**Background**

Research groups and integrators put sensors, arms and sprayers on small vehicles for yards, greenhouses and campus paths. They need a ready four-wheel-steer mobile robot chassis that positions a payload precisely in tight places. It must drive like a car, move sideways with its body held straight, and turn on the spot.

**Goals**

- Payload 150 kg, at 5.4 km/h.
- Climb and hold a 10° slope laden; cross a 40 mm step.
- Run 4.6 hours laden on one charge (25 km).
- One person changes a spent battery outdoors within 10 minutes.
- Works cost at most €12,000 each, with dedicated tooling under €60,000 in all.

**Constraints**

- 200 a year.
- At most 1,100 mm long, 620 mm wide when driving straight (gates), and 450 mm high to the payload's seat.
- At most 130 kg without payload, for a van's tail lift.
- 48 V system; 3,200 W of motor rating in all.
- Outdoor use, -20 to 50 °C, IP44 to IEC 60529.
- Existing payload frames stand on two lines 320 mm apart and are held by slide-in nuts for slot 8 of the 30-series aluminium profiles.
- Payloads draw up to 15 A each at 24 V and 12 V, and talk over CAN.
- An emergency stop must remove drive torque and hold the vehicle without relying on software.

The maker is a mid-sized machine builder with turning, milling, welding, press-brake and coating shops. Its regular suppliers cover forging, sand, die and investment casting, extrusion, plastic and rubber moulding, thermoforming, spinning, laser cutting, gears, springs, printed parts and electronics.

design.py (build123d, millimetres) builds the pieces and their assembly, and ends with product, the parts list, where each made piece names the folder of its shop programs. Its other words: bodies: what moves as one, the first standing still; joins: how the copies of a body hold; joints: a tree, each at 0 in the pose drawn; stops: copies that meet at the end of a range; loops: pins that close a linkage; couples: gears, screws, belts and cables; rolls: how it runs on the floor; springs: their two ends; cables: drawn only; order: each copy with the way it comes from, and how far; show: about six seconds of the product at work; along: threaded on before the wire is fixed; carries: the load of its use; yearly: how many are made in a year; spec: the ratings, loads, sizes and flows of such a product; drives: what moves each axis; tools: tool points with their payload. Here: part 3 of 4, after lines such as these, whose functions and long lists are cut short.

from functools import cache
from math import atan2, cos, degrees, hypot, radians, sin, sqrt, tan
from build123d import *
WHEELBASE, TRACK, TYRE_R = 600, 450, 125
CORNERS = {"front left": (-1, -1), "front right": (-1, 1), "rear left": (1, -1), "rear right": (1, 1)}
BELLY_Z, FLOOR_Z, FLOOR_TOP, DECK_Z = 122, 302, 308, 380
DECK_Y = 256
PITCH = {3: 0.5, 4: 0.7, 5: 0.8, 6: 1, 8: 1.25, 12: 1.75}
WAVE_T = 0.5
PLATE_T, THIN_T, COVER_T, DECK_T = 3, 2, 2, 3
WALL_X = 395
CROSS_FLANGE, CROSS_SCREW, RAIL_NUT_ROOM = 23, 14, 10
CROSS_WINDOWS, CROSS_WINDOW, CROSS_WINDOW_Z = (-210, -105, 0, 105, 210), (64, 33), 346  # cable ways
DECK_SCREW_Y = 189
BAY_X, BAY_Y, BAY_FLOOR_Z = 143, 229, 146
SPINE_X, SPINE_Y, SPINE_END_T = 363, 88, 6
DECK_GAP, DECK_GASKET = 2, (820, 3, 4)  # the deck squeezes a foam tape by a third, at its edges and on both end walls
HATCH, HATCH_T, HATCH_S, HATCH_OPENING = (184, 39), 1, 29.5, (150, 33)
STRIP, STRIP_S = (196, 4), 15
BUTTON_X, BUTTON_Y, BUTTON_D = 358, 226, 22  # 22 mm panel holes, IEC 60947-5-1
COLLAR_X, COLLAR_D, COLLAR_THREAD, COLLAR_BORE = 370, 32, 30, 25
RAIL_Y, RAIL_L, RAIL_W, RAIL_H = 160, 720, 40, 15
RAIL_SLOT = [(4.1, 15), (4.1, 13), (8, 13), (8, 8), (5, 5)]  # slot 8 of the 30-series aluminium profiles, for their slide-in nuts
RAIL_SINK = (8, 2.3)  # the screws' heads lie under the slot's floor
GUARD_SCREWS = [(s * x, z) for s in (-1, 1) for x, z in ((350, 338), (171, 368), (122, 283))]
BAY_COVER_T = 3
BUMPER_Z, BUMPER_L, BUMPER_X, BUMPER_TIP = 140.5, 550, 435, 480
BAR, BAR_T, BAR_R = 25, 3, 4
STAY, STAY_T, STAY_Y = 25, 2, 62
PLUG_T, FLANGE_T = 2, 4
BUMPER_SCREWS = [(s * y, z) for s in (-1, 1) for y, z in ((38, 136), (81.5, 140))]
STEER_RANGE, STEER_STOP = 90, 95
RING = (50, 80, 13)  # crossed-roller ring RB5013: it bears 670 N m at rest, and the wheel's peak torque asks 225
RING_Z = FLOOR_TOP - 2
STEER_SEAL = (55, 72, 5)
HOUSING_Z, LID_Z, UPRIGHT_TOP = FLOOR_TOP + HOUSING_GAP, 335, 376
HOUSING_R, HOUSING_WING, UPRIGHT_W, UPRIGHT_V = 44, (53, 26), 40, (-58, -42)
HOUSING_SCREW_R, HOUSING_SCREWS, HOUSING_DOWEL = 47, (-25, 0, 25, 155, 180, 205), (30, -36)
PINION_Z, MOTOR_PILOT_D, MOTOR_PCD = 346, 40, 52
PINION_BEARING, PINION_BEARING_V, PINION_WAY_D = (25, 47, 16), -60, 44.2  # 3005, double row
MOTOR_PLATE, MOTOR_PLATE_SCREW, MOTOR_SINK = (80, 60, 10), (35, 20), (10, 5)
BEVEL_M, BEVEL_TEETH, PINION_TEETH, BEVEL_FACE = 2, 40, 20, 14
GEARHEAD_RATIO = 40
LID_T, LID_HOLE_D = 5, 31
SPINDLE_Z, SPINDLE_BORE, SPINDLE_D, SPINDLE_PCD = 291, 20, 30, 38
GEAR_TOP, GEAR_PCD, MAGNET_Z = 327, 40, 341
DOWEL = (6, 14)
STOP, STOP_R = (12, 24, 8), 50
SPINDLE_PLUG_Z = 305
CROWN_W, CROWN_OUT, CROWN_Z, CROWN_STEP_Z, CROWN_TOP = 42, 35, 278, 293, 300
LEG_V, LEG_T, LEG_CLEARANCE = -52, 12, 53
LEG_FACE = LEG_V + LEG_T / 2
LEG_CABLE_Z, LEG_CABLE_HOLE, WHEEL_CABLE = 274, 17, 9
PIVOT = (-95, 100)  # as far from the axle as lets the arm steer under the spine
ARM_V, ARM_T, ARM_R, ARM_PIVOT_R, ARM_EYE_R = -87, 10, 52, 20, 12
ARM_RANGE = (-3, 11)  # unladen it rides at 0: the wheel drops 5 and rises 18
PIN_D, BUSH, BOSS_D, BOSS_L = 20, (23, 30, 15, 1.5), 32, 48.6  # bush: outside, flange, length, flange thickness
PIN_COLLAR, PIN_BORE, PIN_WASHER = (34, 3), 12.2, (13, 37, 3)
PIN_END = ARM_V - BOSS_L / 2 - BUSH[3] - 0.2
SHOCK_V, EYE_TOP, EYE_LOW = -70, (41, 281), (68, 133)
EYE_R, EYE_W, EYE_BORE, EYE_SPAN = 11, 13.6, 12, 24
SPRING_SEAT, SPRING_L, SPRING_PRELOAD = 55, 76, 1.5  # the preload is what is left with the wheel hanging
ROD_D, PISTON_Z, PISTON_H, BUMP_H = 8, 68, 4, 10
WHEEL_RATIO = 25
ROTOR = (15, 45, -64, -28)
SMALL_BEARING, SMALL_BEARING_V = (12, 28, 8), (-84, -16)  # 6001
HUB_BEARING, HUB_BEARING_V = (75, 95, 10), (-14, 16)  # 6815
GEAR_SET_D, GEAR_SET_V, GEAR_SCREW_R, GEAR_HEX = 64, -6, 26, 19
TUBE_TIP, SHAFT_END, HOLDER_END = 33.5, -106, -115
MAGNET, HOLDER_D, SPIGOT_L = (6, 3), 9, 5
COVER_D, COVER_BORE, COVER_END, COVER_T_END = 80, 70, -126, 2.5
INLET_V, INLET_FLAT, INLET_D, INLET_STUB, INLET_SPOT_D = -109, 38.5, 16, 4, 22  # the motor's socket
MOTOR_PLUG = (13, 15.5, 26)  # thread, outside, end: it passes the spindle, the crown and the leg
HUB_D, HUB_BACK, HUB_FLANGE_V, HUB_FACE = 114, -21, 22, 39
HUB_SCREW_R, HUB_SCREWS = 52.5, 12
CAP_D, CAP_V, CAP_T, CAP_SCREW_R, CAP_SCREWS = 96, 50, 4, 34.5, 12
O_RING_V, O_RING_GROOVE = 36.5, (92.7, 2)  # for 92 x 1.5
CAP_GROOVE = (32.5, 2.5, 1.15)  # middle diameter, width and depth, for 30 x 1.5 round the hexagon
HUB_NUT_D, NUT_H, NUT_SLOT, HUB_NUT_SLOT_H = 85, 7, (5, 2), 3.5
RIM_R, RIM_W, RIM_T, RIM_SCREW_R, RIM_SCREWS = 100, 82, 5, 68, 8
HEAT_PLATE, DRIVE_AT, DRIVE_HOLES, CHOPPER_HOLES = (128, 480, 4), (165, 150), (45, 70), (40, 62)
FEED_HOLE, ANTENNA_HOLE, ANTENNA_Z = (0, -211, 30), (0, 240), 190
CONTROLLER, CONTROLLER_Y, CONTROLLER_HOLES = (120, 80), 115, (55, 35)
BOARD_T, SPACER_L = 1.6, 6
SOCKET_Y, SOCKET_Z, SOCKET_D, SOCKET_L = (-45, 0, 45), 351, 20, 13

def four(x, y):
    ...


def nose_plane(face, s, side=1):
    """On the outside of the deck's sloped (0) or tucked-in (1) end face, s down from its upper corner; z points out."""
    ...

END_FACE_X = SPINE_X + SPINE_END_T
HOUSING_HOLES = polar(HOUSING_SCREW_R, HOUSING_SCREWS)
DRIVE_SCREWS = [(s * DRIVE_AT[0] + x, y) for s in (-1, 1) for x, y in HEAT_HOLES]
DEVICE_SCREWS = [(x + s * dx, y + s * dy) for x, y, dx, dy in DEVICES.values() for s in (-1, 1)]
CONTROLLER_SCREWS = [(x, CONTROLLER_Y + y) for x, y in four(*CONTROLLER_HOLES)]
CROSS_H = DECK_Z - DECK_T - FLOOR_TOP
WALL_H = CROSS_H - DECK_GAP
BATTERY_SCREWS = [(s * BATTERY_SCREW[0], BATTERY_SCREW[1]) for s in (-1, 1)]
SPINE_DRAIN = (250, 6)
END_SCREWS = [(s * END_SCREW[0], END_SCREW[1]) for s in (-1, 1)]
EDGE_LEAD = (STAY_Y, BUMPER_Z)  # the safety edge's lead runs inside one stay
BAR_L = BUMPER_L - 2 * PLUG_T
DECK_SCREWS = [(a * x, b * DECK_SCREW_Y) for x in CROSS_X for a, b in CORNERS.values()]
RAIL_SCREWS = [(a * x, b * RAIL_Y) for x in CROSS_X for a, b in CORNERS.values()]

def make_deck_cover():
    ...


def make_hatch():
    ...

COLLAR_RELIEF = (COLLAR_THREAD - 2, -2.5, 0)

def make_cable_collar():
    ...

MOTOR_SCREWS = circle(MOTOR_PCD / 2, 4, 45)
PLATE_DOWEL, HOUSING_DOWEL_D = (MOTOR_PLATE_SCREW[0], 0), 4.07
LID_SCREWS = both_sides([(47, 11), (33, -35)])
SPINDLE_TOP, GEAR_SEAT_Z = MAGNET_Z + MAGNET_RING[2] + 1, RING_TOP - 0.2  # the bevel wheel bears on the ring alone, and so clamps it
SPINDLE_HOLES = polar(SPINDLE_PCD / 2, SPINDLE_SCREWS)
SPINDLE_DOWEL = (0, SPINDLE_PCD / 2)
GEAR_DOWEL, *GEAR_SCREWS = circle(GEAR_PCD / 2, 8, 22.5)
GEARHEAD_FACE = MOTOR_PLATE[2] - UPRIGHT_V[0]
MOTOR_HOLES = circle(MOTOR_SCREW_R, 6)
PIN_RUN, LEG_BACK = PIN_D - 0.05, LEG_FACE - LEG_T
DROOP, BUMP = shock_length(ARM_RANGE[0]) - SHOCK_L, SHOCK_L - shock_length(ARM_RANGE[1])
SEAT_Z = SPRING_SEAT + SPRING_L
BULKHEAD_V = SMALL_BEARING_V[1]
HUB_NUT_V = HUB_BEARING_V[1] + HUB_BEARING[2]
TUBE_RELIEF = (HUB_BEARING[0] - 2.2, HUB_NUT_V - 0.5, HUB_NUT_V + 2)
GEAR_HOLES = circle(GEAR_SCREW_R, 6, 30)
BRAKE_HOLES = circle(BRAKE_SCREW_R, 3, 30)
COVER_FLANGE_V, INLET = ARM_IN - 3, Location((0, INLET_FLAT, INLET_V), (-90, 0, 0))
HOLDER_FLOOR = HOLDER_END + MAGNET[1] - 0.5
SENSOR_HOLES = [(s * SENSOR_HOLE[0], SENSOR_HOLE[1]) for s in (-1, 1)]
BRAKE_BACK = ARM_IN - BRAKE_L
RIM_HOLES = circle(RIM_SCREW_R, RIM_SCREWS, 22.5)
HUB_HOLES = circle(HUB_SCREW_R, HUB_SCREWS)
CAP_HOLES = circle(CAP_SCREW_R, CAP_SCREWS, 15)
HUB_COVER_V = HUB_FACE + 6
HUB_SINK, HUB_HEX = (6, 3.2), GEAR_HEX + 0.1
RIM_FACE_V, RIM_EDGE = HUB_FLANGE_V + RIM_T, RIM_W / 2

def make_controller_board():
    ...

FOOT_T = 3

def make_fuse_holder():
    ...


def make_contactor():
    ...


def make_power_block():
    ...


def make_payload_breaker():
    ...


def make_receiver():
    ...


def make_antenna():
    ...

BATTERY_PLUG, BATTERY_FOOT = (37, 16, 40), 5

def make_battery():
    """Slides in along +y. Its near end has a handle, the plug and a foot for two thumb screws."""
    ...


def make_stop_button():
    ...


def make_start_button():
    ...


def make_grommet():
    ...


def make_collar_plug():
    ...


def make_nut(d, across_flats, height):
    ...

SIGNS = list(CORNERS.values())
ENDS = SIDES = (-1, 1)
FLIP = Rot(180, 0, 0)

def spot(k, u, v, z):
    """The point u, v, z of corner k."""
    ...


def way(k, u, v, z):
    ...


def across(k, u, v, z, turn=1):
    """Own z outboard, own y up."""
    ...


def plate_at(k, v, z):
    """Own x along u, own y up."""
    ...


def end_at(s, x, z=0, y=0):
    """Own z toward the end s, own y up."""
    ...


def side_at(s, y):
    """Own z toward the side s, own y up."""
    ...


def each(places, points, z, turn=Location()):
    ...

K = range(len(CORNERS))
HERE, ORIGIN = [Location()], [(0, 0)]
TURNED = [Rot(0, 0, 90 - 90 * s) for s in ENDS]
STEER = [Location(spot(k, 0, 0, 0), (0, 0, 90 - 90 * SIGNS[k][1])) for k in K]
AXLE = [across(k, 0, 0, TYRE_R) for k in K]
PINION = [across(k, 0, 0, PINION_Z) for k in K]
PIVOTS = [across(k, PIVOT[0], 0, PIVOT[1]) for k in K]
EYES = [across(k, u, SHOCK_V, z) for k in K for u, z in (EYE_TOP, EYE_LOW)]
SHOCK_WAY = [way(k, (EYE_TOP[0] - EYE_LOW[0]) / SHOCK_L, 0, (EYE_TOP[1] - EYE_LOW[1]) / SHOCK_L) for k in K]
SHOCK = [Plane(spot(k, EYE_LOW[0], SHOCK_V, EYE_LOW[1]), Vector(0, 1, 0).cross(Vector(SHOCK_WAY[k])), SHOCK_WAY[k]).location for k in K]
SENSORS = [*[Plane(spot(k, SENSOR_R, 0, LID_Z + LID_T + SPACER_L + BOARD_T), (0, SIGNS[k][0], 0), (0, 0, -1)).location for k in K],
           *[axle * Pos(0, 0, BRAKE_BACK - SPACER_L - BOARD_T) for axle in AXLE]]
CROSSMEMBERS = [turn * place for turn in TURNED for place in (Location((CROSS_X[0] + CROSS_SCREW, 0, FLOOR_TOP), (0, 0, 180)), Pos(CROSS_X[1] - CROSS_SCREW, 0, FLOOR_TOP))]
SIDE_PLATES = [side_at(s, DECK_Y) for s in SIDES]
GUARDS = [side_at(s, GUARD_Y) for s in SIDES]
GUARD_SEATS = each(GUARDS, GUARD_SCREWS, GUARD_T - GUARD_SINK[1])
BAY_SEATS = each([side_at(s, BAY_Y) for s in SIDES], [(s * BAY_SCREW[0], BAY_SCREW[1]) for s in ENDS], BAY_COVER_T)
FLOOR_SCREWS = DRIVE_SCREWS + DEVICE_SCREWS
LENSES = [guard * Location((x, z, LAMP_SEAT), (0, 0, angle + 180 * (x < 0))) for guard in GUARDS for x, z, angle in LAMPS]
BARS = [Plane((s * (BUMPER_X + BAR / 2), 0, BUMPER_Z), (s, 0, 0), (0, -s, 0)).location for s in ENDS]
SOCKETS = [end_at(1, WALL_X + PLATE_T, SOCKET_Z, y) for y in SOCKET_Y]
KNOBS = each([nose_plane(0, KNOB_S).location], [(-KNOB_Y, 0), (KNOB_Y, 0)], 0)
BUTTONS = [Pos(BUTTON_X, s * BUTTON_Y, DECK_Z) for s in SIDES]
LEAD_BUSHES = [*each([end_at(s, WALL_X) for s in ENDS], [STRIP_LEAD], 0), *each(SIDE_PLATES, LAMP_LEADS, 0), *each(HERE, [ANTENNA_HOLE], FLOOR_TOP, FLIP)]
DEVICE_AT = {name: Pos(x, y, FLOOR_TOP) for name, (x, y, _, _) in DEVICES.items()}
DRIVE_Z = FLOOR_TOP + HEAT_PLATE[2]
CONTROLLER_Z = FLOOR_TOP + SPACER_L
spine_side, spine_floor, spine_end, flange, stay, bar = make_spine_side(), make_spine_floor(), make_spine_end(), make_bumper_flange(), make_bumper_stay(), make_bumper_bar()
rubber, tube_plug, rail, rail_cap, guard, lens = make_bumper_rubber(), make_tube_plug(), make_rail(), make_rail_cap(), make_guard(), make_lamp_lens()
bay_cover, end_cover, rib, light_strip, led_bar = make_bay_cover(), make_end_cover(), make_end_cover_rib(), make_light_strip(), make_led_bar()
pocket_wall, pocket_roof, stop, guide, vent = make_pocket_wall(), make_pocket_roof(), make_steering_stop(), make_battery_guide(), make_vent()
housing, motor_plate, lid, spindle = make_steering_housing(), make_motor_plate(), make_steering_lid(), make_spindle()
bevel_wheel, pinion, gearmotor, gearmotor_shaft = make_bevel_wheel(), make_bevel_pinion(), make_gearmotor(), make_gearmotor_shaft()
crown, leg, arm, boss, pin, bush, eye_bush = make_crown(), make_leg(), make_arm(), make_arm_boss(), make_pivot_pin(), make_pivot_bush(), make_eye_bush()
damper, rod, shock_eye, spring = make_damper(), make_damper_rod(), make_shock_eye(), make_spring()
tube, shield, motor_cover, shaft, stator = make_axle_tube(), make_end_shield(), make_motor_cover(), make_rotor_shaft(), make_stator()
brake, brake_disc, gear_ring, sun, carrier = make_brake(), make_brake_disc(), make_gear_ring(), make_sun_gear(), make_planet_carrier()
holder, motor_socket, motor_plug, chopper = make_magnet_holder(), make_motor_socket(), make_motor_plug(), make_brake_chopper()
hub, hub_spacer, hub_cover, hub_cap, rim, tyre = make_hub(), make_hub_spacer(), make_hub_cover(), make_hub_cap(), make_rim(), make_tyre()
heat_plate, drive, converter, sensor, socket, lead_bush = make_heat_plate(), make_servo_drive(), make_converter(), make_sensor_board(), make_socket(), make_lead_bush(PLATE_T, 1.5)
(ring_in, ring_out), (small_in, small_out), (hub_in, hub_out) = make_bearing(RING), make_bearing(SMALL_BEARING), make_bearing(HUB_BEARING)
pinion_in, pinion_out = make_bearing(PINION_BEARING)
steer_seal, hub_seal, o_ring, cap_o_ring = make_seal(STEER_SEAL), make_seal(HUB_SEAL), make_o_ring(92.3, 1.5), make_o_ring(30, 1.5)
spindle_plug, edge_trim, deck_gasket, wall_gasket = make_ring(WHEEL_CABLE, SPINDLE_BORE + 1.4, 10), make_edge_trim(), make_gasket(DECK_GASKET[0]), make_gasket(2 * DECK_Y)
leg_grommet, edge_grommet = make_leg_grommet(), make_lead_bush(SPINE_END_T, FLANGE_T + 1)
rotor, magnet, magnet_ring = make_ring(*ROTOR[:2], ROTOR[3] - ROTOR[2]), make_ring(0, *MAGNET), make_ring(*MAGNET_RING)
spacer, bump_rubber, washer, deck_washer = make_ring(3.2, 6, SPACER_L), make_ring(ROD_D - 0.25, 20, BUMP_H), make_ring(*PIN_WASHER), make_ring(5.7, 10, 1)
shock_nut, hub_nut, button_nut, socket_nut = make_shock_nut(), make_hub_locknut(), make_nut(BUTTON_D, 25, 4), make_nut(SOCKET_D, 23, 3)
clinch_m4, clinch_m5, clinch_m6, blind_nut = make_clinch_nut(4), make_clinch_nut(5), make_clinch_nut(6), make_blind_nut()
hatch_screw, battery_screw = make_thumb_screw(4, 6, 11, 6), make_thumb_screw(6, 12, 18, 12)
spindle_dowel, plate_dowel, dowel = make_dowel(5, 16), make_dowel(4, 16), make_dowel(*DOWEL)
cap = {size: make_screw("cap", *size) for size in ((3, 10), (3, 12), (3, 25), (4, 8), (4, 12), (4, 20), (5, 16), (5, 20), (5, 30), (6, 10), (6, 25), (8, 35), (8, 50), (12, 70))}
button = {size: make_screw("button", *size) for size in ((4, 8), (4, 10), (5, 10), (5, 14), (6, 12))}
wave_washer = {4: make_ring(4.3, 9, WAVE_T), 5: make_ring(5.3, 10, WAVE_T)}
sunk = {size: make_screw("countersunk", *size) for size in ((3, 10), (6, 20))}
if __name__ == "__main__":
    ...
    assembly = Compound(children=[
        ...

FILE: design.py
        *[place * stop for place in each(STEER, [(0, -STOP_R)], FLOOR_Z - STOP[2] / 2)],  # Steering stop
        *[turn * Pos(0, s * (SPINE_Y - THIN_T / 2), 0) * Rot(90, 0, 0) * spine_side for turn in TURNED for s in SIDES],  # Spine side
        *[turn * Pos(0, 0, BELLY_Z) * spine_floor for turn in TURNED],  # Spine floor
        *[end_at(s, SPINE_X) * spine_end for s in ENDS],  # Spine end
        *[place * vent for place in each(TURNED, [(SPINE_DRAIN[0], 0)], BELLY_Z)],  # Spine vent
        *[place * clinch_m4 for place in each(HERE, FLOOR_SCREWS, FLOOR_TOP - PLATE_T, FLIP)],  # Floor nut
        *[place * clinch_m5 for place in each(CROSSMEMBERS, [(CROSS_SCREW, s * DECK_SCREW_Y) for s in SIDES], CROSS_H - PLATE_T, FLIP)],  # Deck nut
        *[place * clinch_m5 for place in each(SIDE_PLATES, GUARD_SCREWS, 0, FLIP)],  # Guard nut
        *[place * Pos(0, 0, -BAY_COVER_T - THIN_T) * FLIP * clinch_m4 for place in BAY_SEATS],  # Bay nut
        *[place * clinch_m6 for place in each(HERE, BATTERY_SCREWS, BAY_FLOOR_Z - THIN_T, FLIP)],  # Battery nut

        *[end_at(s, END_FACE_X) * flange for s in ENDS],  # Bumper flange
        *[end_at(s, END_FACE_X + FLANGE_T, BUMPER_Z, t * STAY_Y) * stay for s in ENDS for t in SIDES],  # Bumper stay
        *[place * bar for place in BARS],  # Bumper bar
        *[place * Pos(BAR / 2, 0, 0) * rubber for place in BARS],  # Bumper rubber
        *[place * edge_grommet for place in each([end_at(s, END_FACE_X) for s in ENDS], [EDGE_LEAD], 0, FLIP)],  # Bumper grommet
        *[place * turn * Pos(0, 0, BAR_L / 2) * tube_plug for place in BARS for turn in (Location(), FLIP)],  # Tube plug
        *[place * cap[6, 10] for place in each([end_at(s, END_FACE_X) for s in ENDS], BUMPER_SCREWS, FLANGE_T)],  # Bumper screw, thread lock

        *[Pos(0, s * (DECK_Y - DECK_GASKET[1] / 2), DECK_Z - DECK_T) * deck_gasket for s in SIDES],  # Deck gasket
        *[end_at(s, WALL_X, FLOOR_TOP + WALL_H + DECK_GASKET[1] / 2) * Pos(0, 0, -0.5) * wall_gasket for s in ENDS],  # Wall gasket
        Pos(0, 0, 0) * make_deck_cover(),  # Deck cover-1
        *[place * blind_nut for place in each(HERE, RAIL_SCREWS, DECK_Z - DECK_T, FLIP)],  # Rail nut
        *[place * deck_washer for place in each(HERE, DECK_SCREWS, DECK_Z)],  # Deck washer
        *[place * button[5, 10] for place in each(HERE, DECK_SCREWS, DECK_Z + 1)],  # Deck screw, thread lock
        nose_plane(0, HATCH_S).location * make_hatch(),  # Hatch-1
        *[place * Pos(0, 0, -DECK_T) * FLIP * clinch_m4 for place in KNOBS],  # Hatch nut
        *[place * Pos(0, 0, HATCH_T) * hatch_screw for place in KNOBS],  # Hatch screw
        nose_plane(1, STRIP_S, -1).location * light_strip,  # Head light-1
        nose_plane(1, STRIP_S).location * light_strip,  # Tail light-1
        BUTTONS[0] * make_stop_button(),  # Emergency stop button-1
        BUTTONS[1] * make_start_button(),  # Start button-1
        *[place * Pos(0, 0, -DECK_T) * FLIP * button_nut for place in BUTTONS],  # Button nut
        Pos(COLLAR_X, 0, DECK_Z) * make_cable_collar(),  # Cable collar-1
        Pos(COLLAR_X, 0, DECK_Z - DECK_T) * FLIP * make_nut(COLLAR_THREAD, 36, 5),  # Collar nut-1
        Pos(COLLAR_X, 0, DECK_Z + 9) * make_collar_plug(),  # Collar grommet-1
        *[Pos(0, s * RAIL_Y, DECK_Z) * rail for s in SIDES],  # Rail
        *[place * button[4, 10] for place in each(HERE, RAIL_SCREWS, DECK_Z + RAIL_SLOT[-1][1] - RAIL_SINK[1])],  # Rail screw, thread lock
        *[turn * Pos(RAIL_L / 2, s * RAIL_Y, DECK_Z) * rail_cap for turn in TURNED for s in SIDES],  # Rail cap
        *[place * guard for place in GUARDS],  # Guard
        *[place * wave_washer[5] for place in GUARD_SEATS],  # Guard washer
        *[place * Pos(0, 0, WAVE_T) * button[5, 14] for place in GUARD_SEATS],  # Guard screw
        *[place * lens for place in LENSES],  # Lamp lens
        *[place * Pos(0, 0, 2.2) * led_bar for place in LENSES],  # Lamp LED
        *[side_at(s, 0) * bay_cover for s in SIDES],  # Bay cover
        *[place * wave_washer[4] for place in BAY_SEATS],  # Bay washer
        *[place * Pos(0, 0, WAVE_T) * button[4, 8] for place in BAY_SEATS],  # Bay screw
        *[turn * end_cover for turn in TURNED],  # End cover
        *[turn * Pos(0, s * (SPINE_Y - COVER_T / 2), 0) * Rot(90, 0, 0) * rib for turn in TURNED for s in SIDES],  # End cover rib
        *[place * button[4, 8] for place in each([end_at(s, END_FACE_X) for s in ENDS], END_SCREWS, COVER_T)],  # End cover screw, thread lock

        *[place * housing for place in each(STEER, ORIGIN, HOUSING_Z)],  # Steering housing
        *[place * dowel for place in each(STEER, [HOUSING_DOWEL], HOUSING_Z + 8 - DOWEL[1])],  # Housing dowel
        *[place * sunk[6, 20] for place in each(STEER, HOUSING_HOLES, FLOOR_Z, FLIP)],  # Housing screw, thread lock
        *[place * steer_seal for place in each(STEER, ORIGIN, RING_Z - STEER_SEAL[2])],  # Steering seal
        *[place * ring_out for place in each(STEER, ORIGIN, RING_Z)],  # Steering bearing outer
        *[place * ring_in for place in each(STEER, ORIGIN, RING_Z)],  # Steering bearing inner
        *[place * spindle for place in STEER],  # Spindle
        *[place * spindle_plug for place in each(STEER, ORIGIN, SPINDLE_PLUG_Z)],  # Spindle grommet
        *[place * bevel_wheel for place in each(STEER, ORIGIN, PINION_Z)],  # Bevel wheel
        *[place * dowel for place in each(STEER, [GEAR_DOWEL], GEAR_SEAT_Z - DOWEL[1] / 2)],  # Bevel dowel
        *[place * cap[5, 16] for place in each(STEER, GEAR_SCREWS, GEAR_TOP)],  # Bevel screw, thread lock
        *[place * magnet_ring for place in each(STEER, ORIGIN, MAGNET_Z)],  # Steering encoder magnet
        *[place * pinion for place in PINION],  # Bevel pinion
        *[place * pinion_in for place in each(PINION, ORIGIN, PINION_BEARING_V)],  # Pinion bearing inner
        *[place * pinion_out for place in each(PINION, ORIGIN, PINION_BEARING_V)],  # Pinion bearing outer
        *[across(k, 0, -GEARHEAD_FACE, PINION_Z, SIGNS[k][0] * SIGNS[k][1]) * gearmotor for k in K],  # Steering motor
        *[place * gearmotor_shaft for place in each(PINION, ORIGIN, -GEARHEAD_FACE)],  # Steering motor shaft
        *[place * motor_plate for place in each(PINION, ORIGIN, -GEARHEAD_FACE)],  # Motor plate
        *[place * plate_dowel for place in each(PINION, [PLATE_DOWEL], -GEARHEAD_FACE)],  # Plate dowel
        *[place * button[5, 14] for place in each(PINION, MOTOR_SCREWS, UPRIGHT_V[0] - MOTOR_SINK[1])],  # Gearhead screw, thread lock
        *[place * cap[5, 20] for place in each(PINION, four(*MOTOR_PLATE_SCREW), -GEARHEAD_FACE, FLIP)],  # Plate screw, thread lock
        *[place * lid for place in each(STEER, ORIGIN, LID_Z)],  # Steering lid
        *[place * cap[4, 12] for place in each(STEER, LID_SCREWS, LID_Z + LID_T)],  # Lid screw, thread lock
        *[place * sensor for place in SENSORS],  # Encoder board
        *[place * spacer for place in each(SENSORS, SENSOR_HOLES, BOARD_T) + each(HERE, CONTROLLER_SCREWS, FLOOR_TOP)],  # Board spacer
        *[place * cap[3, 12] for place in each(SENSORS, SENSOR_HOLES, 0, FLIP) + each(HERE, CONTROLLER_SCREWS, CONTROLLER_Z + BOARD_T)],  # Board screw, thread lock

        *[place * crown for place in STEER],  # Crown
        *[place * spindle_dowel for place in each(STEER, [SPINDLE_DOWEL], SPINDLE_Z - 8)],  # Spindle dowel
        *[place * cap[6, 25] for place in each(STEER, SPINDLE_HOLES, CROWN_Z, FLIP)],  # Crown screw, thread lock
        *[plate_at(k, LEG_V, 0) * leg for k in K],  # Leg
        *[across(k, 0, LEG_BACK, LEG_CABLE_Z) * leg_grommet for k in K],  # Leg grommet
        *[place * pin for place in PIVOTS],  # Pivot pin
        *[place * washer for place in each(PIVOTS, ORIGIN, PIN_END, FLIP)],  # Pivot washer
        *[place * cap[12, 70] for place in each(PIVOTS, ORIGIN, PIN_END - PIN_WASHER[2], FLIP)],  # Pivot screw, thread lock
        *[plate_at(k, ARM_V, TYRE_R) * arm for k in K],  # Swing arm
        *[place * boss for place in each(PIVOTS, ORIGIN, ARM_V)],  # Arm boss
        *[place * turn * Pos(0, 0, BOSS_L / 2) * bush for place in each(PIVOTS, ORIGIN, ARM_V) for turn in (Location(), FLIP)],  # Pivot bush
        *[place * damper for place in SHOCK],  # Damper
        *[place * rod for place in SHOCK],  # Damper rod
        *[place * shock_eye for place in SHOCK],  # Shock eye
        *[place * bump_rubber for place in each(SHOCK, ORIGIN, SEAT_Z - BUMP_H)],  # Bump rubber
        *[place * spring for place in each(SHOCK, ORIGIN, SPRING_SEAT)],  # Spring
        *[place * turn * eye_bush for place in EYES for turn in (Location(), FLIP)],  # Eye bush
        *[place * cap[8, 50] for place in each(EYES[0::2], ORIGIN, -EYE_SPAN / 2, FLIP)],  # Shock bolt
        *[place * shock_nut for place in each(EYES[0::2], ORIGIN, LEG_FACE - SHOCK_V, Rot(0, 0, 90))],  # Shock nut

        *[place * cap[8, 35] for place in each(EYES[1::2], ORIGIN, EYE_SPAN / 2)],  # Shock screw, thread lock

        *[place * tube for place in AXLE],  # Axle tube
        *[place * shield for place in AXLE],  # End shield
        *[place * motor_cover for place in AXLE],  # Motor cover
        *[place * cap[5, 30] for place in each(AXLE, MOTOR_HOLES, COVER_FLANGE_V, FLIP)],  # Motor screw, thread lock
        *[place * INLET * motor_socket for place in AXLE],  # Motor socket
        *[place * INLET * motor_plug for place in AXLE],  # Motor plug
        *[place * stator for place in AXLE],  # Wheel motor stator
        *[place * rotor for place in each(AXLE, ORIGIN, ROTOR[2])],  # Wheel motor rotor
        *[place * shaft for place in AXLE],  # Rotor shaft
        *[place * Pos(0, 0, v) * small_in for place in AXLE for v in SMALL_BEARING_V],  # Rotor bearing inner
        *[place * Pos(0, 0, v) * small_out for place in AXLE for v in SMALL_BEARING_V],  # Rotor bearing outer
        *[place * holder for place in AXLE],  # Magnet holder
        *[place * magnet for place in each(AXLE, ORIGIN, HOLDER_FLOOR - MAGNET[1])],  # Wheel encoder magnet
        *[place * brake for place in AXLE],  # Brake
        *[place * brake_disc for place in AXLE],  # Brake disc
        *[place * cap[3, 25] for place in each(AXLE, BRAKE_HOLES, BRAKE_BACK, FLIP)],  # Brake screw, thread lock
        *[place * gear_ring for place in AXLE],  # Ring gear
        *[place * sun for place in AXLE],  # Sun gear
        *[place * carrier for place in AXLE],  # Planet carrier
        *[place * cap[4, 20] for place in each(AXLE, GEAR_HOLES, BULKHEAD_V, FLIP)],  # Gear screw, thread lock
        *[place * Pos(0, 0, v) * hub_in for place in AXLE for v in HUB_BEARING_V],  # Hub bearing inner
        *[place * Pos(0, 0, v) * hub_out for place in AXLE for v in HUB_BEARING_V],  # Hub bearing outer
        *[place * hub_spacer for place in AXLE],  # Hub spacer
        *[place * hub_seal for place in each(AXLE, ORIGIN, HUB_BACK)],  # Hub seal
        *[place * hub_nut for place in each(AXLE, ORIGIN, HUB_NUT_V)],  # Hub locknut
        *[place * hub for place in AXLE],  # Hub
        *[place * hub_cover for place in AXLE],  # Hub cover
        *[place * o_ring for place in each(AXLE, ORIGIN, O_RING_V)],  # Hub O-ring
        *[place * cap[3, 10] for place in each(AXLE, HUB_HOLES, HUB_COVER_V - HUB_SINK[1])],  # Hub screw, thread lock
        *[place * cap_o_ring for place in each(AXLE, ORIGIN, CAP_V - CAP_GROOVE[2] / 2)],  # Cap O-ring
        *[place * hub_cap for place in AXLE],  # Hub cap
        *[place * sunk[3, 10] for place in each(AXLE, CAP_HOLES, CAP_V + CAP_T)],  # Cap screw, thread lock
        *[place * rim for place in AXLE],  # Rim
        *[place * tyre for place in AXLE],  # Tyre
        *[place * button[6, 12] for place in each(AXLE, RIM_HOLES, RIM_FACE_V)],  # Rim screw, thread lock

        Pos(0, 0, BAY_FLOOR_Z) * make_battery(),  # Battery-1
        *[place * battery_screw for place in each(HERE, BATTERY_SCREWS, BAY_FLOOR_Z + BATTERY_FOOT)],  # Battery screw
        Pos(*FEED_HOLE[:2], FLOOR_TOP - PLATE_T) * make_grommet(),  # Feed grommet-1
        *[place * lead_bush for place in LEAD_BUSHES],  # Lead bush
        *[place * end_at(1, 0, CROSS_WINDOW_Z - FLOOR_TOP, y) * edge_trim for place in CROSSMEMBERS for y in CROSS_WINDOWS],  # Edge trim
        *[Pos(s * DRIVE_AT[0], 0, FLOOR_TOP) * heat_plate for s in ENDS],  # Heat plate
        *[Pos(a * DRIVE_AT[0], b * DRIVE_AT[1], DRIVE_Z) * drive for a, b in SIGNS],  # Servo drive
        *[Pos(s * DRIVE_AT[0], 0, DRIVE_Z) * chopper for s in ENDS],  # Brake chopper
        *[place * cap[4, 12] for place in each(HERE, DRIVE_SCREWS, DRIVE_Z + FOOT_T)],  # Drive screw, thread lock
        DEVICE_AT["fuse"] * make_fuse_holder(),  # Main fuse-1
        DEVICE_AT["contactor"] * make_contactor(),  # Contactor-1
        DEVICE_AT["block"] * make_power_block(),  # Distribution block-1
        DEVICE_AT["24 V"] * converter,  # Converter 24 V-1
        DEVICE_AT["12 V"] * converter,  # Converter 12 V-1
        DEVICE_AT["breaker"] * make_payload_breaker(),  # Payload breaker-1
        DEVICE_AT["receiver"] * make_receiver(),  # Radio receiver-1
        side_at(1, BAY_Y) * Pos(0, ANTENNA_Z, 0) * make_antenna(),  # Radio antenna-1
        *[place * cap[4, 8] for place in each(HERE, DEVICE_SCREWS, FLOOR_TOP + FOOT_T)],  # Device screw, nylon patch
        Pos(0, CONTROLLER_Y, CONTROLLER_Z) * make_controller_board(),  # Controller board-1
        SOCKETS[0] * socket,  # Charge socket-1
        SOCKETS[1] * socket,  # Data socket-1
        SOCKETS[2] * socket,  # Payload socket-1
        *[place * Pos(0, 0, -PLATE_T) * FLIP * socket_nut for place in SOCKETS],  # Socket nut
    ])


# ================================================================ product
def made(name, material, finish, **more):
    return name, {"folder": name.lower().replace(" ", "_"), "material": material, "finish": finish, **more}


def bought(name, what, finish=None, material=None, grams=None, **more):
    given = {"finish": finish, "material": material, "grams": grams}
    return name, {"bought": what, **{word: value for word, value in given.items() if value}, **more}


def thread(d, pitch, start, end, male=False):
    return {"male": male, "d": d, "pitch": pitch, "from": list(start), "to": list(end)}


def threads(d, points, z0, z1, pitch=None, male=False):
    return [thread(d, pitch or PITCH[d], (x, y, z0), (x, y, z1), male) for x, y in points]


S235, S355, AL, AL_SHEET = "mild steel S235", "structural steel S355", "aluminium 6061-T6", "aluminium 5052-H32"
BLACK, WHITE, BRIGHT = "#202022 paint", "#f2f2f2 paint", "stainless steel"
GEARMOTOR = f"servo gearmotor 48 V 200 W with encoder, frame 60, planetary {GEARHEAD_RATIO}:1, output 75 rpm and 22 N m"
WHEEL_MOTOR = "frameless brushless motor 76 x 48, 48 V 600 W 3000 rpm 1.9 N m"
GEAR_SET = "planetary gear set 64 mm, two stages, 25:1, 50 N m, hexagon output"
BRAKE = "spring-applied brake 24 V 7 W 2 N m"
DAMPER = "shock absorber 160 mm eye to eye, 42 mm stroke"
CROSSED_ROLLER, THIN_BEARING = "crossed roller bearing RB5013 UU, 50 x 80 x 13", "ball bearing 6815-2RS, 75 x 95 x 10"
DOUBLE_ROW = "double-row angular contact ball bearing 3005-2RS, 25 x 47 x 16"
HYBRID = "3 poles of 25 A and 8 signal poles, IP67"
SOCKET_THREAD = threads(SOCKET_D, ORIGIN, 0, -11, 1, True)
BUTTON_THREAD = threads(BUTTON_D, ORIGIN, 0, -12, 1, True)

PIECES = dict([
    *[made(name, S235, BLACK) for name in ("Centre floor", "Side plate", "Crossmember", "Front wall", "Socket wall", "Bay wall", "Bay floor", "Battery runner", "Battery keeper",
                                           "Battery guide", "Pocket wall", "Pocket roof", "Steering stop", "Spine side", "Spine floor", "Spine end", "End cover rib", "Bumper stay")],
    *[made(name, S355, BLACK) for name in ("Axle plate", "Bumper flange", "Bumper bar", "Crown", "Leg", "Swing arm", "Arm boss")],
    *[made(name, AL_SHEET, WHITE) for name in ("Deck cover", "Hatch", "End cover")],
    *[made(name, AL, BLACK) for name in ("End shield", "Motor cover", "Hub", "Hub cap")],
    made("Axle tube", AL, "black anodised aluminium"),
    *[made(name, AL, "aluminium") for name in ("Steering housing", "Steering lid", "Motor plate", "Hub spacer")],
    made("Heat plate", AL_SHEET, "aluminium"),
    made("Hub cover", "aluminium 7075-T6", BLACK),
    made("Rim", "aluminium A356", BLACK),
    made("Tyre", "rubber NR", "black rubber"),
    made("Rail", "aluminium 6063-T6", "aluminium"),
    made("Rail cap", "TPU", "#252527 plastic"),
    made("Guard", "ABS", "#252527 paint"),
    made("Bay cover", "ASA", "#f2f2f2 plastic"),
    made("Lamp lens", "PC", "#ffc61a plastic"),
    made("Cable collar", "acetal (POM)", "#f2f2f2 plastic"),
    made("Spindle", "alloy steel 42CrMo4", "blackened steel"),
    made("Hub locknut", "steel C45", "blackened steel"),
    made("Rotor shaft", "steel C45", "steel"),
    made("Magnet holder", "brass C360", "brass"),
    made("Pivot pin", "alloy steel 42CrMo4", "nickel"),
    made("Eye bush", "stainless steel 303", BRIGHT),
    made("Spring", "spring steel", "#d8141c paint"),
    made("Controller board", "FR4", "green"),
    made("Encoder board", "FR4", "green"),

    bought("Steering motor", GEARMOTOR, "black paint", "aluminium", 1650, threads=threads(5, MOTOR_SCREWS, 0, -12)),
    bought("Steering motor shaft", GEARMOTOR, "steel", "steel", 80),
    bought("Bevel wheel", "bevel gear module 2, 40 teeth, hardened, supplied bored to 30 with its bolt circle", "steel", "case-hardening steel 16MnCr5"),
    bought("Bevel pinion", "bevel gear module 2, 20 teeth, hardened, supplied with its hub ground to 25 and a keyed bore 14", "steel", "case-hardening steel 16MnCr5"),
    bought("Pinion bearing outer", DOUBLE_ROW, "steel", "steel", 65),
    bought("Pinion bearing inner", DOUBLE_ROW, "steel", "steel", 45),
    bought("Steering bearing outer", CROSSED_ROLLER, "steel", "steel", 150),
    bought("Steering bearing inner", CROSSED_ROLLER, "steel", "steel", 120),
    bought("Steering seal", "shaft seal 55 x 72 x 5", "black rubber", "rubber NBR", 10),
    bought("Steering encoder magnet", "ring magnet 26 x 36 x 5, diametric", "nickel", "steel", 18),
    bought("Pivot bush", "flanged plain bearing 20 x 23 x 16.5, bore E10 once pressed in", "#55565a plastic", "acetal (POM)"),
    bought("Pivot washer", "wide washer ISO 7093, 13 x 37 x 3, 300 HV", "zinc steel", "steel"),
    bought("Damper", DAMPER, "#2c2c2e paint", "aluminium", 120),
    bought("Damper rod", DAMPER, "chrome", "steel", 30, threads=threads(ROD_D, ORIGIN, SEAT_Z + 9, SEAT_Z, male=True)),
    bought("Shock eye", "shock absorber eye M8 with spring seat", "#2c2c2e paint", "aluminium", 35, threads=threads(ROD_D, ORIGIN, SEAT_Z, SEAT_Z + 10)),
    bought("Bump rubber", "bump stop 8 x 20 x 10", "#e8e8e8 plastic", "TPU", 3),
    bought("Wheel motor stator", WHEEL_MOTOR, "copper", "steel", 720),
    bought("Wheel motor rotor", WHEEL_MOTOR, "steel", "steel", 330),
    bought("Rotor bearing inner", "BEARING 6001"),
    bought("Rotor bearing outer", "BEARING 6001"),
    bought("Wheel encoder magnet", "disc magnet 6 x 3, N35SH, diametric", "nickel", "steel", 0.6),
    bought("Brake", BRAKE, "zinc steel", "steel", 230, threads=threads(3, SENSOR_HOLES, BRAKE_BACK, BRAKE_BACK + 7)),
    bought("Brake disc", BRAKE, "steel", "steel", 25),
    bought("Ring gear", GEAR_SET, "steel", "steel", 380, threads=threads(4, GEAR_HOLES, GEAR_SET_V, GEAR_SET_V + 13)),
    bought("Sun gear", GEAR_SET, "steel", "steel", 25),
    bought("Planet carrier", GEAR_SET, "steel", "steel", 240),
    bought("Hub bearing inner", THIN_BEARING, "steel", "steel", 75),
    bought("Hub bearing outer", THIN_BEARING, "steel", "steel", 75),
    bought("Hub seal", "shaft seal 85 x 95 x 6", "black rubber", "rubber NBR", 12),
    bought("Hub O-ring", "ORING 92x1.5"),
    bought("Cap O-ring", "ORING 30x1.5"),
    bought("Motor socket", f"keyed panel socket M16 x 1, {HYBRID}", "nickel", "brass", 14,
           threads=threads(INLET_D, ORIGIN, 0, -INLET_STUB, 1, True) + threads(MOTOR_PLUG[0], ORIGIN, 12, 4.5, 0.75, True)),
    bought("Motor plug", f"keyed cable plug with a screw ring, {HYBRID}", "black plastic", "PA6", 10, threads=threads(MOTOR_PLUG[0], ORIGIN, 5, 12, 0.75)),
    bought("Tube plug", "ribbed plug for tube 25 x 25 x 3", "#202022 plastic", "LDPE"),
    bought("Bumper rubber", "safety edge 25 x 20 x 550, self-adhesive, with 8.2 kOhm end resistor and sleeved lead, IP65", "black rubber", "rubber EPDM"),

    bought("Battery", "lithium iron phosphate battery 48 V 27 Ah, 100 A and 160 A peak, with BMS, thermistor and keyed plug", "#30343a paint", "steel", 13000),
    bought("Servo drive", "two-channel servo drive 48 V, 35 A and 12 A peak, CAN, safe torque off, brake output fed by its 24 V input, keyed plugs", "#3a3d42 paint", "aluminium", 620),
    bought("Brake chopper", "brake chopper 56 V 30 A with its resistor, 250 W on a heat plate, and thermal switch", "aluminium", "aluminium", 350),
    bought("Main fuse", "fuse 125 A 58 V in its holder", "black plastic", "PA6-GF30 V0", 70),
    bought("Contactor", "contactor 150 A with precharge and auxiliary contact, coil 24 V 4 W", "black plastic", "PA6-GF30 V0", 320),
    bought("Distribution block", "covered distribution block 160 A with branch fuses", "#8a2020 plastic", "PA6-GF30 V0", 220),
    bought("Converter 24 V", "DC-DC converter 48 V to 24 V 20 A with remote on input", "aluminium", "aluminium", 300),
    bought("Converter 12 V", "DC-DC converter 48 V to 12 V 20 A with remote on input", "aluminium", "aluminium", 300),
    bought("Payload breaker", "electronic circuit breaker 24 V 20 A, adjustable, set to 16 A", "black plastic", "PA6-GF30 V0", 60),
    bought("Radio receiver", "radio control receiver 2.4 GHz 5 V, S.BUS", "black plastic", "ABS", 15),
    bought("Radio antenna", "self-adhesive antenna 2.4 GHz with coaxial lead", "black plastic", "FR4", 2),
    bought("Emergency stop button", "emergency stop switch 22 mm, two contacts normally closed, 24 V 3 A, IP65", "#d8141c plastic", "PA6", 45, threads=BUTTON_THREAD),
    bought("Start button", "latching push switch 22 mm, 60 V 3 A, IP65", "#59c957 plastic", "PA6", 30, threads=BUTTON_THREAD),
    bought("Button nut", "panel nut M22 x 1", "black plastic", "PA6", threads=threads(BUTTON_D, ORIGIN, 0, 4, 1)),
    bought("Charge socket", "keyed panel socket 20 mm, 2 poles, 58 V 20 A, IP67", "nickel", "brass", 30, threads=SOCKET_THREAD),
    bought("Data socket", "keyed panel socket 20 mm, 4 poles, CAN, IP67", "nickel", "brass", 30, threads=SOCKET_THREAD),
    bought("Payload socket", "keyed panel socket 20 mm, 6 poles, 58 V 20 A, IP67", "nickel", "brass", 30, threads=SOCKET_THREAD),
    bought("Socket nut", "panel nut M20 x 1", "nickel", "brass", threads=threads(SOCKET_D, ORIGIN, 0, 3, 1)),
    bought("Collar nut", "panel nut M30 x 1.5", "black plastic", "PA6", threads=threads(COLLAR_THREAD, ORIGIN, 0, 5, 1.5)),
    bought("Collar grommet", "membrane grommet for a 25 mm hole", "black rubber", "rubber EPDM"),
    bought("Feed grommet", "slit sealing grommet with three ways for a 30 mm hole", "black rubber", "rubber EPDM"),
    bought("Lead bush", "sealing grommet for a 2.5 mm lead in an 8 mm hole in 3 mm sheet", "black rubber", "rubber EPDM"),
    bought("Bumper grommet", "sealing grommet for a 2.5 mm lead in an 8 mm hole in 6 mm plate", "black rubber", "rubber EPDM"),
    bought("Spine vent", "snap-in membrane vent for a 6 mm hole, IP67", "black plastic", "PA6"),
    bought("Spindle grommet", "slit sealing insert for a 9 mm cable in a 20 mm bore", "black rubber", "rubber EPDM"),
    bought("Leg grommet", "slit grommet for a 9 mm cable in a 17 mm hole", "black rubber", "rubber EPDM"),
    bought("Edge trim", "grommet strip for 3 mm sheet, cut to length", "black rubber", "rubber EPDM"),
    *[bought(name, "closed-cell EPDM foam tape 4 x 3, self-adhesive", "black rubber", "foam") for name in ("Deck gasket", "Wall gasket")],
    bought("Head light", "LED light strip 24 V 2 W white", "#ffffff plastic", "PC", 12),
    bought("Tail light", "LED light strip 24 V 2 W red", "#f01010 plastic", "PC", 12),
    bought("Lamp LED", "LED bar 24 V 0.3 W amber", "#ffc61a plastic", "PC", 1),

    bought("Board spacer", "spacer 3.2 x 6 x 6", "nickel", "brass"),
    bought("Hatch screw", "knurled thumb screw M4 x 6", BRIGHT, "stainless steel 304", threads=threads(4, ORIGIN, 0, -6, male=True)),
    bought("Battery screw", "knurled thumb screw M6 x 12, nylon patch thread lock", BRIGHT, "stainless steel 304", threads=threads(6, ORIGIN, 0, -12, male=True)),
    bought("Hatch nut", "CLINCH M4"),
    bought("Rail nut", "self-clinching nut M4 with a closed end", BRIGHT, "stainless steel 303", threads=threads(4, ORIGIN, -0.9, 8.5)),
    *[bought(name, f"CLINCH M{d}", "steel", "steel")  # unplated, as the frame is coated with them in it
      for name, d in (("Floor nut", 4), ("Bay nut", 4), ("Deck nut", 5), ("Guard nut", 5), ("Battery nut", 6))],
    bought("Deck washer", "bonded sealing washer M5, 5.7 x 10 x 1", BRIGHT, "stainless steel 304"),
    bought("Guard washer", "DIN137 M5", "blackened steel"),
    bought("Bay washer", "DIN137 M4", BRIGHT),
    bought("Spindle dowel", "ISO2338 5x16"),
    bought("Plate dowel", "ISO2338 4x16"),
    *[bought(name, "ISO2338 6x14") for name in ("Housing dowel", "Bevel dowel")],
    bought("Shock nut", "ISO7040 M8"),
    *[bought(name, what, BRIGHT) for name, what in (
        ("Deck screw, thread lock", "ISO7380 M5x10"), ("Bay screw", "ISO7380 M4x8"), ("End cover screw, thread lock", "ISO7380 M4x8"), ("Rim screw, thread lock", "ISO7380 M6x12"), ("Cap screw, thread lock", "ISO10642 M3x10"),
        ("Rail screw, thread lock", "ISO7380 M4x10"))],
    *[bought(name, what, "blackened steel") for name, what in (
        ("Guard screw", "ISO7380 M5x14"), ("Bumper screw, thread lock", "ISO4762 M6x10"), ("Bevel screw, thread lock", "ISO4762 M5x16"), ("Housing screw, thread lock", "ISO10642 M6x20"), ("Crown screw, thread lock", "ISO4762 M6x25"), ("Pivot screw, thread lock", "ISO4762 M12x70"),
        ("Shock bolt", "ISO4762 M8x50"), ("Shock screw, thread lock", "ISO4762 M8x35"), ("Motor screw, thread lock", "ISO4762 M5x30"), ("Hub screw, thread lock", "ISO4762 M3x10"), ("Gearhead screw, thread lock", "ISO7380 M5x14"), ("Plate screw, thread lock", "ISO4762 M5x20"),
        ("Lid screw, thread lock", "ISO4762 M4x12"), ("Board screw, thread lock", "ISO4762 M3x12"), ("Brake screw, thread lock", "ISO4762 M3x25"), ("Gear screw, thread lock", "ISO4762 M4x20"), ("Drive screw, thread lock", "ISO4762 M4x12"),
        ("Device screw, nylon patch", "ISO4762 M4x8"))],
])
PIECES["Cable collar"]["threads"] = threads(COLLAR_THREAD, ORIGIN, -10, COLLAR_RELIEF[1], 1.5, True)
PIECES["Motor cover"]["threads"] = [thread(INLET_D, 1, (0, INLET_FLAT, INLET_V), (0, COVER_BORE / 2 - 1, INLET_V))]
PIECES["Hub locknut"]["threads"] = threads(HUB_BEARING[0], ORIGIN, 0, NUT_H, 1.5)  # fitted with thread lock
PIECES["Axle tube"]["threads"] = threads(HUB_BEARING[0], ORIGIN, TUBE_TIP, TUBE_RELIEF[2], 1.5, True)


def nth(name, k, count=1):
    """The k-th set of copies of a piece, where a set has count of them."""
    return [f"{name}-{k * count + i + 1}" for i in range(count)]


def every(name, count):
    return nth(name, 0, count)


def put(copies, direction=None, travel=None, **more):
    step = {"put": [copies] if isinstance(copies, str) else copies, **more}
    return {**step, "from": list(direction), "travel": travel} if direction else step


def group(name, *steps):
    return {"group": name, "steps": list(steps)}


ABOVE, BELOW = (0, 0, 1), (0, 0, -1)
BODIES, JOINTS, STOPS, LOOPS, COUPLES, SPRINGS, DRIVES, JOINS = {"chassis": ["Centre floor-1"]}, [], [], [], [], [], [], []
STEERING_STEPS, CORNER_STEPS = [], []

for k, name in enumerate(CORNERS):
    def one(piece):
        return f"{piece}-{k + 1}"

    def some(*pieces):
        return [one(piece) for piece in pieces]

    def hinge(what, on, moves, at, axis, **more):
        return {"name": f"{name} {what}", "type": "hinge", "on": on if on == "chassis" else f"{name} {on}", "moves": f"{name} {moves}", "at": list(at), "axis": list(axis), **more}

    OUT, IN = way(k, 0, 1, 0), way(k, 0, -1, 0)
    LIFT, ROLL = (0, -SIGNS[k][0], 0), (0, -1, 0)
    rotor_in, rotor_out, hub_in, hub_out = (nth(piece, k, 2) for piece in ("Rotor bearing inner", "Rotor bearing outer", "Hub bearing inner", "Hub bearing outer"))
    eye_bushes, bushes, bevel_screws = nth("Eye bush", k, 4), nth("Pivot bush", k, 2), nth("Bevel screw, thread lock", k, len(GEAR_SCREWS))

    BODIES.update({
        f"{name} leg": some("Leg", "Crown", "Spindle", "Spindle dowel", "Bevel wheel", "Bevel dowel", "Steering bearing inner", "Steering encoder magnet", "Spindle grommet", "Leg grommet",
                            "Pivot pin", "Pivot washer", "Pivot screw, thread lock", "Shock bolt", "Shock nut") + nth("Crown screw, thread lock", k, 6) + bevel_screws + eye_bushes[:2],
        f"{name} pinion": some("Bevel pinion", "Pinion bearing inner", "Steering motor shaft"),
        f"{name} arm": some("Swing arm", "Arm boss", "Axle tube", "End shield", "Motor cover", "Motor socket", "Motor plug", "Wheel motor stator", "Brake", "Ring gear", "Hub spacer", "Hub locknut",
                            "Shock screw, thread lock")
        + bushes + rotor_out + hub_in + eye_bushes[2:] + nth("Motor screw, thread lock", k, 6) + nth("Brake screw, thread lock", k, 3) + nth("Gear screw, thread lock", k, 6)
        + nth("Encoder board", k + 4) + nth("Board spacer", k + 4, 2) + nth("Board screw, thread lock", k + 4, 2),
        f"{name} rotor": some("Rotor shaft", "Wheel motor rotor", "Magnet holder", "Wheel encoder magnet", "Brake disc", "Sun gear") + rotor_in,
        f"{name} wheel": some("Tyre", "Rim", "Hub", "Hub cover", "Hub cap", "Hub seal", "Hub O-ring", "Cap O-ring", "Planet carrier") + hub_out
        + nth("Hub screw, thread lock", k, HUB_SCREWS) + nth("Cap screw, thread lock", k, CAP_SCREWS) + nth("Rim screw, thread lock", k, RIM_SCREWS),
        f"{name} shock rod": some("Shock eye", "Damper rod", "Bump rubber"),
        f"{name} damper": some("Damper"),
    })
    JOINTS += [
        hinge("steering", "chassis", "leg", spot(k, 0, 0, RING_Z + RING[2] / 2), ABOVE, range=[-STEER_RANGE, STEER_RANGE]),
        hinge("pinion", "chassis", "pinion", spot(k, 0, PINION_BEARING_V + PINION_BEARING[2] / 2, PINION_Z), OUT),
        hinge("suspension", "leg", "arm", spot(k, PIVOT[0], ARM_V, PIVOT[1]), LIFT, range=list(ARM_RANGE), holds_by="load"),  # the ground's load moves it; it droops only off the level floor
        hinge("wheel", "arm", "wheel", spot(k, 0, 0, TYRE_R), ROLL),
        hinge("rotor", "arm", "rotor", spot(k, 0, sum(ROTOR[2:]) / 2, TYRE_R), ROLL),
        hinge("shock swing", "leg", "shock rod", spot(k, EYE_TOP[0], SHOCK_V, EYE_TOP[1]), LIFT),
        {**hinge("shock stroke", "shock rod", "damper", (SHOCK[k] * Pos(0, 0, PISTON_Z)).position, SHOCK_WAY[k]), "type": "slide", "range": [-DROOP, BUMP]},
    ]
    LOOPS.append({"between": [f"{name} damper", f"{name} arm"], "at": spot(k, EYE_LOW[0], SHOCK_V, EYE_LOW[1]), "axis": LIFT})
    STOPS += [{"joint": f"{name} suspension", "at": ARM_RANGE[0], "between": some("Damper rod", "Damper")},
              {"joint": f"{name} suspension", "at": ARM_RANGE[1], "between": some("Bump rubber", "Damper")}]
    SPRINGS.append({"copy": one("Spring"), "from": [f"{name} damper", list((SHOCK[k] * Pos(0, 0, SPRING_SEAT)).position)], "to": [f"{name} shock rod", list((SHOCK[k] * Pos(0, 0, SEAT_Z)).position)]})
    COUPLES += [{"follows": f"{name} pinion", "drive": f"{name} steering", "ratio": -BEVEL_TEETH / PINION_TEETH, "between": some("Bevel pinion", "Bevel wheel")},
                {"follows": f"{name} rotor", "drive": f"{name} wheel", "ratio": WHEEL_RATIO, "between": some("Sun gear", "Planet carrier"), "unit": True}]
    # Steering: 22 N m x 2 less the bevel's loss. Wheel: 1.9 N m x 25 less the gears' loss, at 115 rpm; its brake holds 50 N m. Peaks at twice the current.
    DRIVES += [{"joint": f"{name} steering", "by": some("Steering motor", "Steering motor shaft"), "rated": 40, "peak": 80, "speed": 180},
               {"joint": f"{name} wheel", "by": some("Wheel motor stator", "Wheel motor rotor"), "rated": 45, "peak": 90, "speed": 690, "brake": True}]
    JOINS += [[one(a), one(b), how] for a, b, how in (
        ("Leg", "Crown", "weld"), ("Arm boss", "Swing arm", "weld"), ("Spindle dowel", "Spindle", "press"), ("Bevel dowel", "Spindle", "press"), ("Housing dowel", "Steering housing", "press"),
        ("Plate dowel", "Motor plate", "press"), ("Pinion bearing inner", "Bevel pinion", "press"), ("Steering encoder magnet", "Spindle", "glue"), ("Wheel motor stator", "Axle tube", "glue"),
        ("Wheel motor rotor", "Rotor shaft", "glue"), ("Magnet holder", "Rotor shaft", "glue"), ("Wheel encoder magnet", "Magnet holder", "glue"), ("Hub seal", "Hub", "press"),
        ("Tyre", "Rim", "glue"), ("Bump rubber", "Damper rod", "press"), ("Spindle grommet", "Spindle", "press"), ("Leg grommet", "Leg", "press"))]
    JOINS += [[copy, one("Arm boss"), "press"] for copy in bushes] + [[copy, one("Rotor shaft"), "press"] for copy in rotor_in]
    JOINS += [[copy, one("Hub"), "press"] for copy in hub_out]  # pressed in with retaining compound
    JOINS += [[one(piece), f"Axle plate-{k // 2 + 1}", how] for piece, how in (("Steering seal", "press"), ("Steering stop", "weld"))]

    STEERING_STEPS += [  # the gear room is packed with lithium grease before its lid goes on
        group(f"{name} spindle", put(one("Spindle")), put(one("Bevel dowel"), ABOVE, 35)),
        group(f"{name} pinion", put(one("Bevel pinion")), put(some("Pinion bearing inner", "Pinion bearing outer"), IN, 25)),
        group(f"{name} gearmotor", put(one("Motor plate")), put(one("Plate dowel"), OUT, 20), put(some("Steering motor", "Steering motor shaft"), IN, 45),
              put(nth("Gearhead screw, thread lock", k, 4), OUT, 25)),
        group(f"{name} steering unit", put(one("Steering housing")), put(one("Housing dowel"), BELOW, 15), put(some("Steering bearing outer", "Steering bearing inner"), BELOW, 20),
              put(f"@{name} spindle", BELOW, 50), put(one("Bevel wheel"), ABOVE, 70), put(bevel_screws, ABOVE, 40), put(f"@{name} pinion", IN, 40), put(f"@{name} gearmotor", IN, 40),
              put(nth("Plate screw, thread lock", k, 4), IN, 25), put(one("Steering lid"), ABOVE, 45), put(nth("Lid screw, thread lock", k, 4), ABOVE, 15), put(one("Steering encoder magnet"), ABOVE, 40),
              put(nth("Board spacer", k, 2), ABOVE, 15), put(one("Encoder board"), ABOVE, 15), put(nth("Board screw, thread lock", k, 2), ABOVE, 15)),
        put(f"@{name} steering unit", path=[[0, 0, 17.5], way(k, 0, -14, 0), way(k, 14, 0, 0), [0, 0, 90]]),
        put(nth("Housing screw, thread lock", k, len(HOUSING_SCREWS)), BELOW, 25),
        put(one("Steering seal"), BELOW, 25),
        put(one("Spindle dowel"), BELOW, 15),
    ]
    CORNER_STEPS += [
        group(f"{name} shock", put(some("Damper", "Damper rod")), put(one("Bump rubber"), SHOCK_WAY[k], 25), put(one("Spring"), SHOCK_WAY[k], 90), put(one("Shock eye"), SHOCK_WAY[k], 15),
              put(eye_bushes[0::2], OUT, 15), put(eye_bushes[1::2], IN, 15)),
        group(f"{name} leg", put(one("Crown")), put(one("Leg"), IN, 20), put(f"@{name} shock", IN, 60),
              put(one("Shock nut"), way(k, 1, 0, 0), 30), put(one("Shock bolt"), IN, 55)),
        put(f"@{name} leg", BELOW, 260),
        put(nth("Crown screw, thread lock", k, 6), BELOW, 30),
        group(f"{name} rotor", put(one("Rotor shaft")), put(one("Wheel motor rotor"), IN, 95), put([rotor_in[0], rotor_out[0]], IN, 45), put([rotor_in[1], rotor_out[1]], OUT, 30),
              put(one("Magnet holder"), IN, 10), put(one("Wheel encoder magnet"), IN, 10)),
        group(f"{name} motor", put(one("Axle tube")), put(some("Ring gear", "Sun gear", "Planet carrier"), OUT, 45), put(nth("Gear screw, thread lock", k, 6), IN, 85), put(one("Wheel motor stator"), IN, 60),
              put(f"@{name} rotor", IN, 90), put(one("End shield"), IN, 50), put(some("Brake", "Brake disc"), IN, 30), put(nth("Brake screw, thread lock", k, 3), IN, 30),
              put(nth("Board spacer", k + 4, 2), IN, 10), put(nth("Encoder board", k + 4), IN, 10), put(nth("Board screw, thread lock", k + 4, 2), IN, 15)),
        group(f"{name} motor cover", put(one("Motor cover")), put(one("Motor socket"), ABOVE, 15)),
        group(f"{name} arm", put(one("Swing arm")), put(one("Arm boss"), OUT, 40), put(bushes[0], OUT, 20), put(bushes[1], IN, 20), put(one("Pivot pin"), OUT, 60), put(f"@{name} motor", OUT, 50),
              put(f"@{name} motor cover", IN, 40), put(nth("Motor screw, thread lock", k, 6), IN, 35)),  # flange sealant on the motor's faces isn't drawn
        put(f"@{name} arm", path=[way(k, 20, 0, -60), way(k, 0, 0, -130)]),
        put(one("Pivot washer"), IN, 10),
        put(one("Pivot screw, thread lock"), IN, 75),
        put(one("Shock screw, thread lock"), OUT, 40),
        put(one("Motor plug"), ABOVE, 15),
        put(one("Spindle grommet"), ABOVE, 45),  # both slit grommets go round the cable once its plug is through
        put(one("Leg grommet"), IN, 15),
        group(f"{name} hub", put(one("Hub")), put([hub_in[0], hub_out[0]], IN, 25), put(one("Hub spacer"), OUT, 50), put([hub_in[1], hub_out[1]], OUT, 30), put(one("Hub seal"), IN, 10)),
        put(f"@{name} hub", OUT, 80),
        put(one("Hub locknut"), OUT, 30),
        group(f"{name} hub cover", put(one("Hub cover")), put(one("Hub O-ring"), IN, 10)),
        put(f"@{name} hub cover", OUT, 20),
        put(nth("Hub screw, thread lock", k, HUB_SCREWS), OUT, 15),
        put(one("Cap O-ring"), OUT, 10),
        put(one("Hub cap"), OUT, 10),
        put(nth("Cap screw, thread lock", k, CAP_SCREWS), OUT, 15),
        group(f"{name} wheel", put(one("Rim")), put(one("Tyre"), OUT, 90)),
        put(f"@{name} wheel", OUT, 100),
        put(nth("Rim screw, thread lock", k, RIM_SCREWS), OUT, 30),
    ]

FLOOR_NUTS = every("Floor nut", len(FLOOR_SCREWS))
FRAME_STEPS = [put("Centre floor-1"), put(FLOOR_NUTS, BELOW, 10)]  # clinch nuts that a press can't reach later go in before welding
JOINS += [[nut, "Centre floor-1", "press"] for nut in FLOOR_NUTS]
SIDE_STEPS, BUSH_STEPS, COVER_STEPS, GUARD_STEPS = [], [], [], []
for k in range(len(CROSSMEMBERS)):
    member, nuts, trims = f"Crossmember-{k + 1}", nth("Deck nut", k, 2), nth("Edge trim", k, len(CROSS_WINDOWS))
    FRAME_STEPS.append(group(f"crossmember {k + 1}", put(member), put(nuts, BELOW, 10)))
    BUSH_STEPS.append(put(trims, (1, 0, 0), 6))
    JOINS += [[copy, member, "press"] for copy in nuts + trims]
for i, s in enumerate(ENDS):
    n, END, SIDE, wall = i + 1, (s, 0, 0), (0, s, 0), ("Front wall-1", "Socket wall-1")[i]
    keel, ribs, stays, members = nth("Spine side", i, 2), nth("End cover rib", i, 2), nth("Bumper stay", i, 2), nth("Crossmember", i, 2)
    FRAME_STEPS += [put(f"Axle plate-{n}", END, 20), put(nth("Steering stop", i, 2), BELOW, 20), put(f"Bay wall-{n}", BELOW, 20), put(f"Battery guide-{n}", BELOW, 160), put(keel, BELOW, 20),
                    put(f"Spine floor-{n}", BELOW, 20), put(f"Spine end-{n}", END, 50), put(ribs, END, 40), put(wall, ABOVE, 20), *[put(f"@crossmember {2 * i + j}", ABOVE, 20) for j in (1, 2)]]
    guard_nuts = nth("Guard nut", i, len(GUARD_SCREWS))
    SIDE_STEPS += [group(f"side plate {n}", put(f"Side plate-{n}"), put(guard_nuts, (0, -s, 0), 10)), put(f"@side plate {n}", SIDE, 20),
                   put(nth("Pocket wall", i, 2), SIDE, 20), put(nth("Pocket roof", i, 2), SIDE, 20)]
    JOINS += [[nut, f"Side plate-{n}", "press"] for nut in guard_nuts] + [[nut, "Bay floor-1", "press"] for nut in nth("Bay nut", i, 2)]
    JOINS += [[f"Deck gasket-{n}", f"Side plate-{n}", "glue"], [f"Wall gasket-{n}", wall, "glue"], [f"Spine vent-{n}", f"Spine floor-{n}", "snap"], [f"Bumper grommet-{n}", f"Spine end-{n}", "snap"]]
    JOINS += [[a, b, "weld"] for a, b in (  # MIG, stitched; every seam of the electronics bay and the spine is shut with seam sealer before the coat
        (f"Axle plate-{n}", "Centre floor-1"), (f"Bay wall-{n}", "Centre floor-1"), (f"Bay wall-{n}", "Bay floor-1"), (f"Battery runner-{n}", "Bay floor-1"), ("Battery keeper-1", f"Bay wall-{n}"),
        (f"Battery guide-{n}", f"Bay wall-{n}"), *[(copy, f"Side plate-{n}") for piece in ("Pocket wall", "Pocket roof") for copy in nth(piece, i, 2)],
        *zip(nth("Pocket wall", i, 2), nth("Pocket roof", i, 2)), *zip(nth("Pocket wall", i, 2), every("Axle plate", 2)[::s]),
        *[(side, f"{piece}-{n}") for side in keel for piece in ("Bay wall", "Axle plate", "Spine floor", "Spine end")], (f"Spine end-{n}", f"Axle plate-{n}"),
        (members[0], "Centre floor-1"), (members[1], f"Axle plate-{n}"), (wall, f"Axle plate-{n}"), (f"Side plate-{n}", "Centre floor-1"),
        *[(piece, plate) for piece in (*members, wall, f"Axle plate-{n}") for plate in every("Side plate", 2)],
        *[(tube, piece) for tube in stays for piece in (f"Bumper flange-{n}", f"Bumper bar-{n}")], *[(rib, f"Spine end-{n}") for rib in ribs])]
    JOINS += [[f"Bumper rubber-{n}", f"Bumper bar-{n}", "glue"], [f"Battery nut-{n}", "Bay floor-1", "press"], [f"Hatch nut-{n}", "Deck cover-1", "press"]]
    BUSH_STEPS += [put(f"Lead bush-{n}", (-s, 0, 0), 10), put(nth("Lead bush", i + 1, 2), (0, -s, 0), 10), put(f"Spine vent-{n}", BELOW, 10), put(f"Bumper grommet-{n}", END, 10)]
    JOINS += [[f"Lead bush-{n}", wall, "snap"]] + [[bush, f"Side plate-{n}", "snap"] for bush in nth("Lead bush", i + 1, 2)]
    JOINS += [[plug, f"Bumper bar-{n}", "press"] for plug in nth("Tube plug", i, 2)] + [[lens, f"Guard-{n}", "glue"] for lens in nth("Lamp lens", i, 2)]
    JOINS += [[cap_copy, f"Rail-{1 + (j != (s < 0))}", "press"] for j, cap_copy in enumerate(nth("Rail cap", i, 2))]
    COVER_STEPS += [
        put(f"End cover-{n}", path=[[0, 0, -7], [s * 100, 0, 0]]),
        put(nth("End cover screw, thread lock", i, 2), END, 15),
        group(f"bumper {n}", put(f"Bumper flange-{n}"), put(stays, END, 10), put(f"Bumper bar-{n}", END, 10), *[put(plug, (0, t * s, 0), 20) for plug, t in zip(nth("Tube plug", i, 2), SIDES)]),
        put(f"@bumper {n}", END, 100),
        put(nth("Bumper screw, thread lock", i, 4), path=[[s * 14, 0, 0], [0, 0, -40]]),
        put(f"Bumper rubber-{n}", END, 35),
    ]
    GUARD_STEPS += [
        *[group(f"lamp {j + 1}", put(f"Lamp lens-{j + 1}"), put(f"Lamp LED-{j + 1}", (0, -s, 0), 5)) for j in (2 * i, 2 * i + 1)],
        group(f"guard {n}", put(f"Guard-{n}"), *[put(f"@lamp {j + 1}", SIDE, 15) for j in (2 * i, 2 * i + 1)]),
        put(f"@guard {n}", SIDE, 30),
        put(nth("Guard washer", i, len(GUARD_SCREWS)), SIDE, 25),
        put(nth("Guard screw", i, len(GUARD_SCREWS)), SIDE, 25),
    ]
JOINS += [[f"Lamp LED-{k + 1}", f"Lamp lens-{k + 1}", "glue"] for k in K]
JOINS += [["Head light-1", "Deck cover-1", "glue"], ["Tail light-1", "Deck cover-1", "glue"], ["Collar grommet-1", "Cable collar-1", "press"],
          ["Lead bush-7", "Centre floor-1", "snap"], ["Feed grommet-1", "Centre floor-1", "snap"], ["Radio antenna-1", "Bay cover-2", "glue"]]
JOINS += [[nut, "Deck cover-1", "press"] for nut in every("Rail nut", len(RAIL_SCREWS))]

HATCH_WAY = nose_plane(0, 0).z_dir
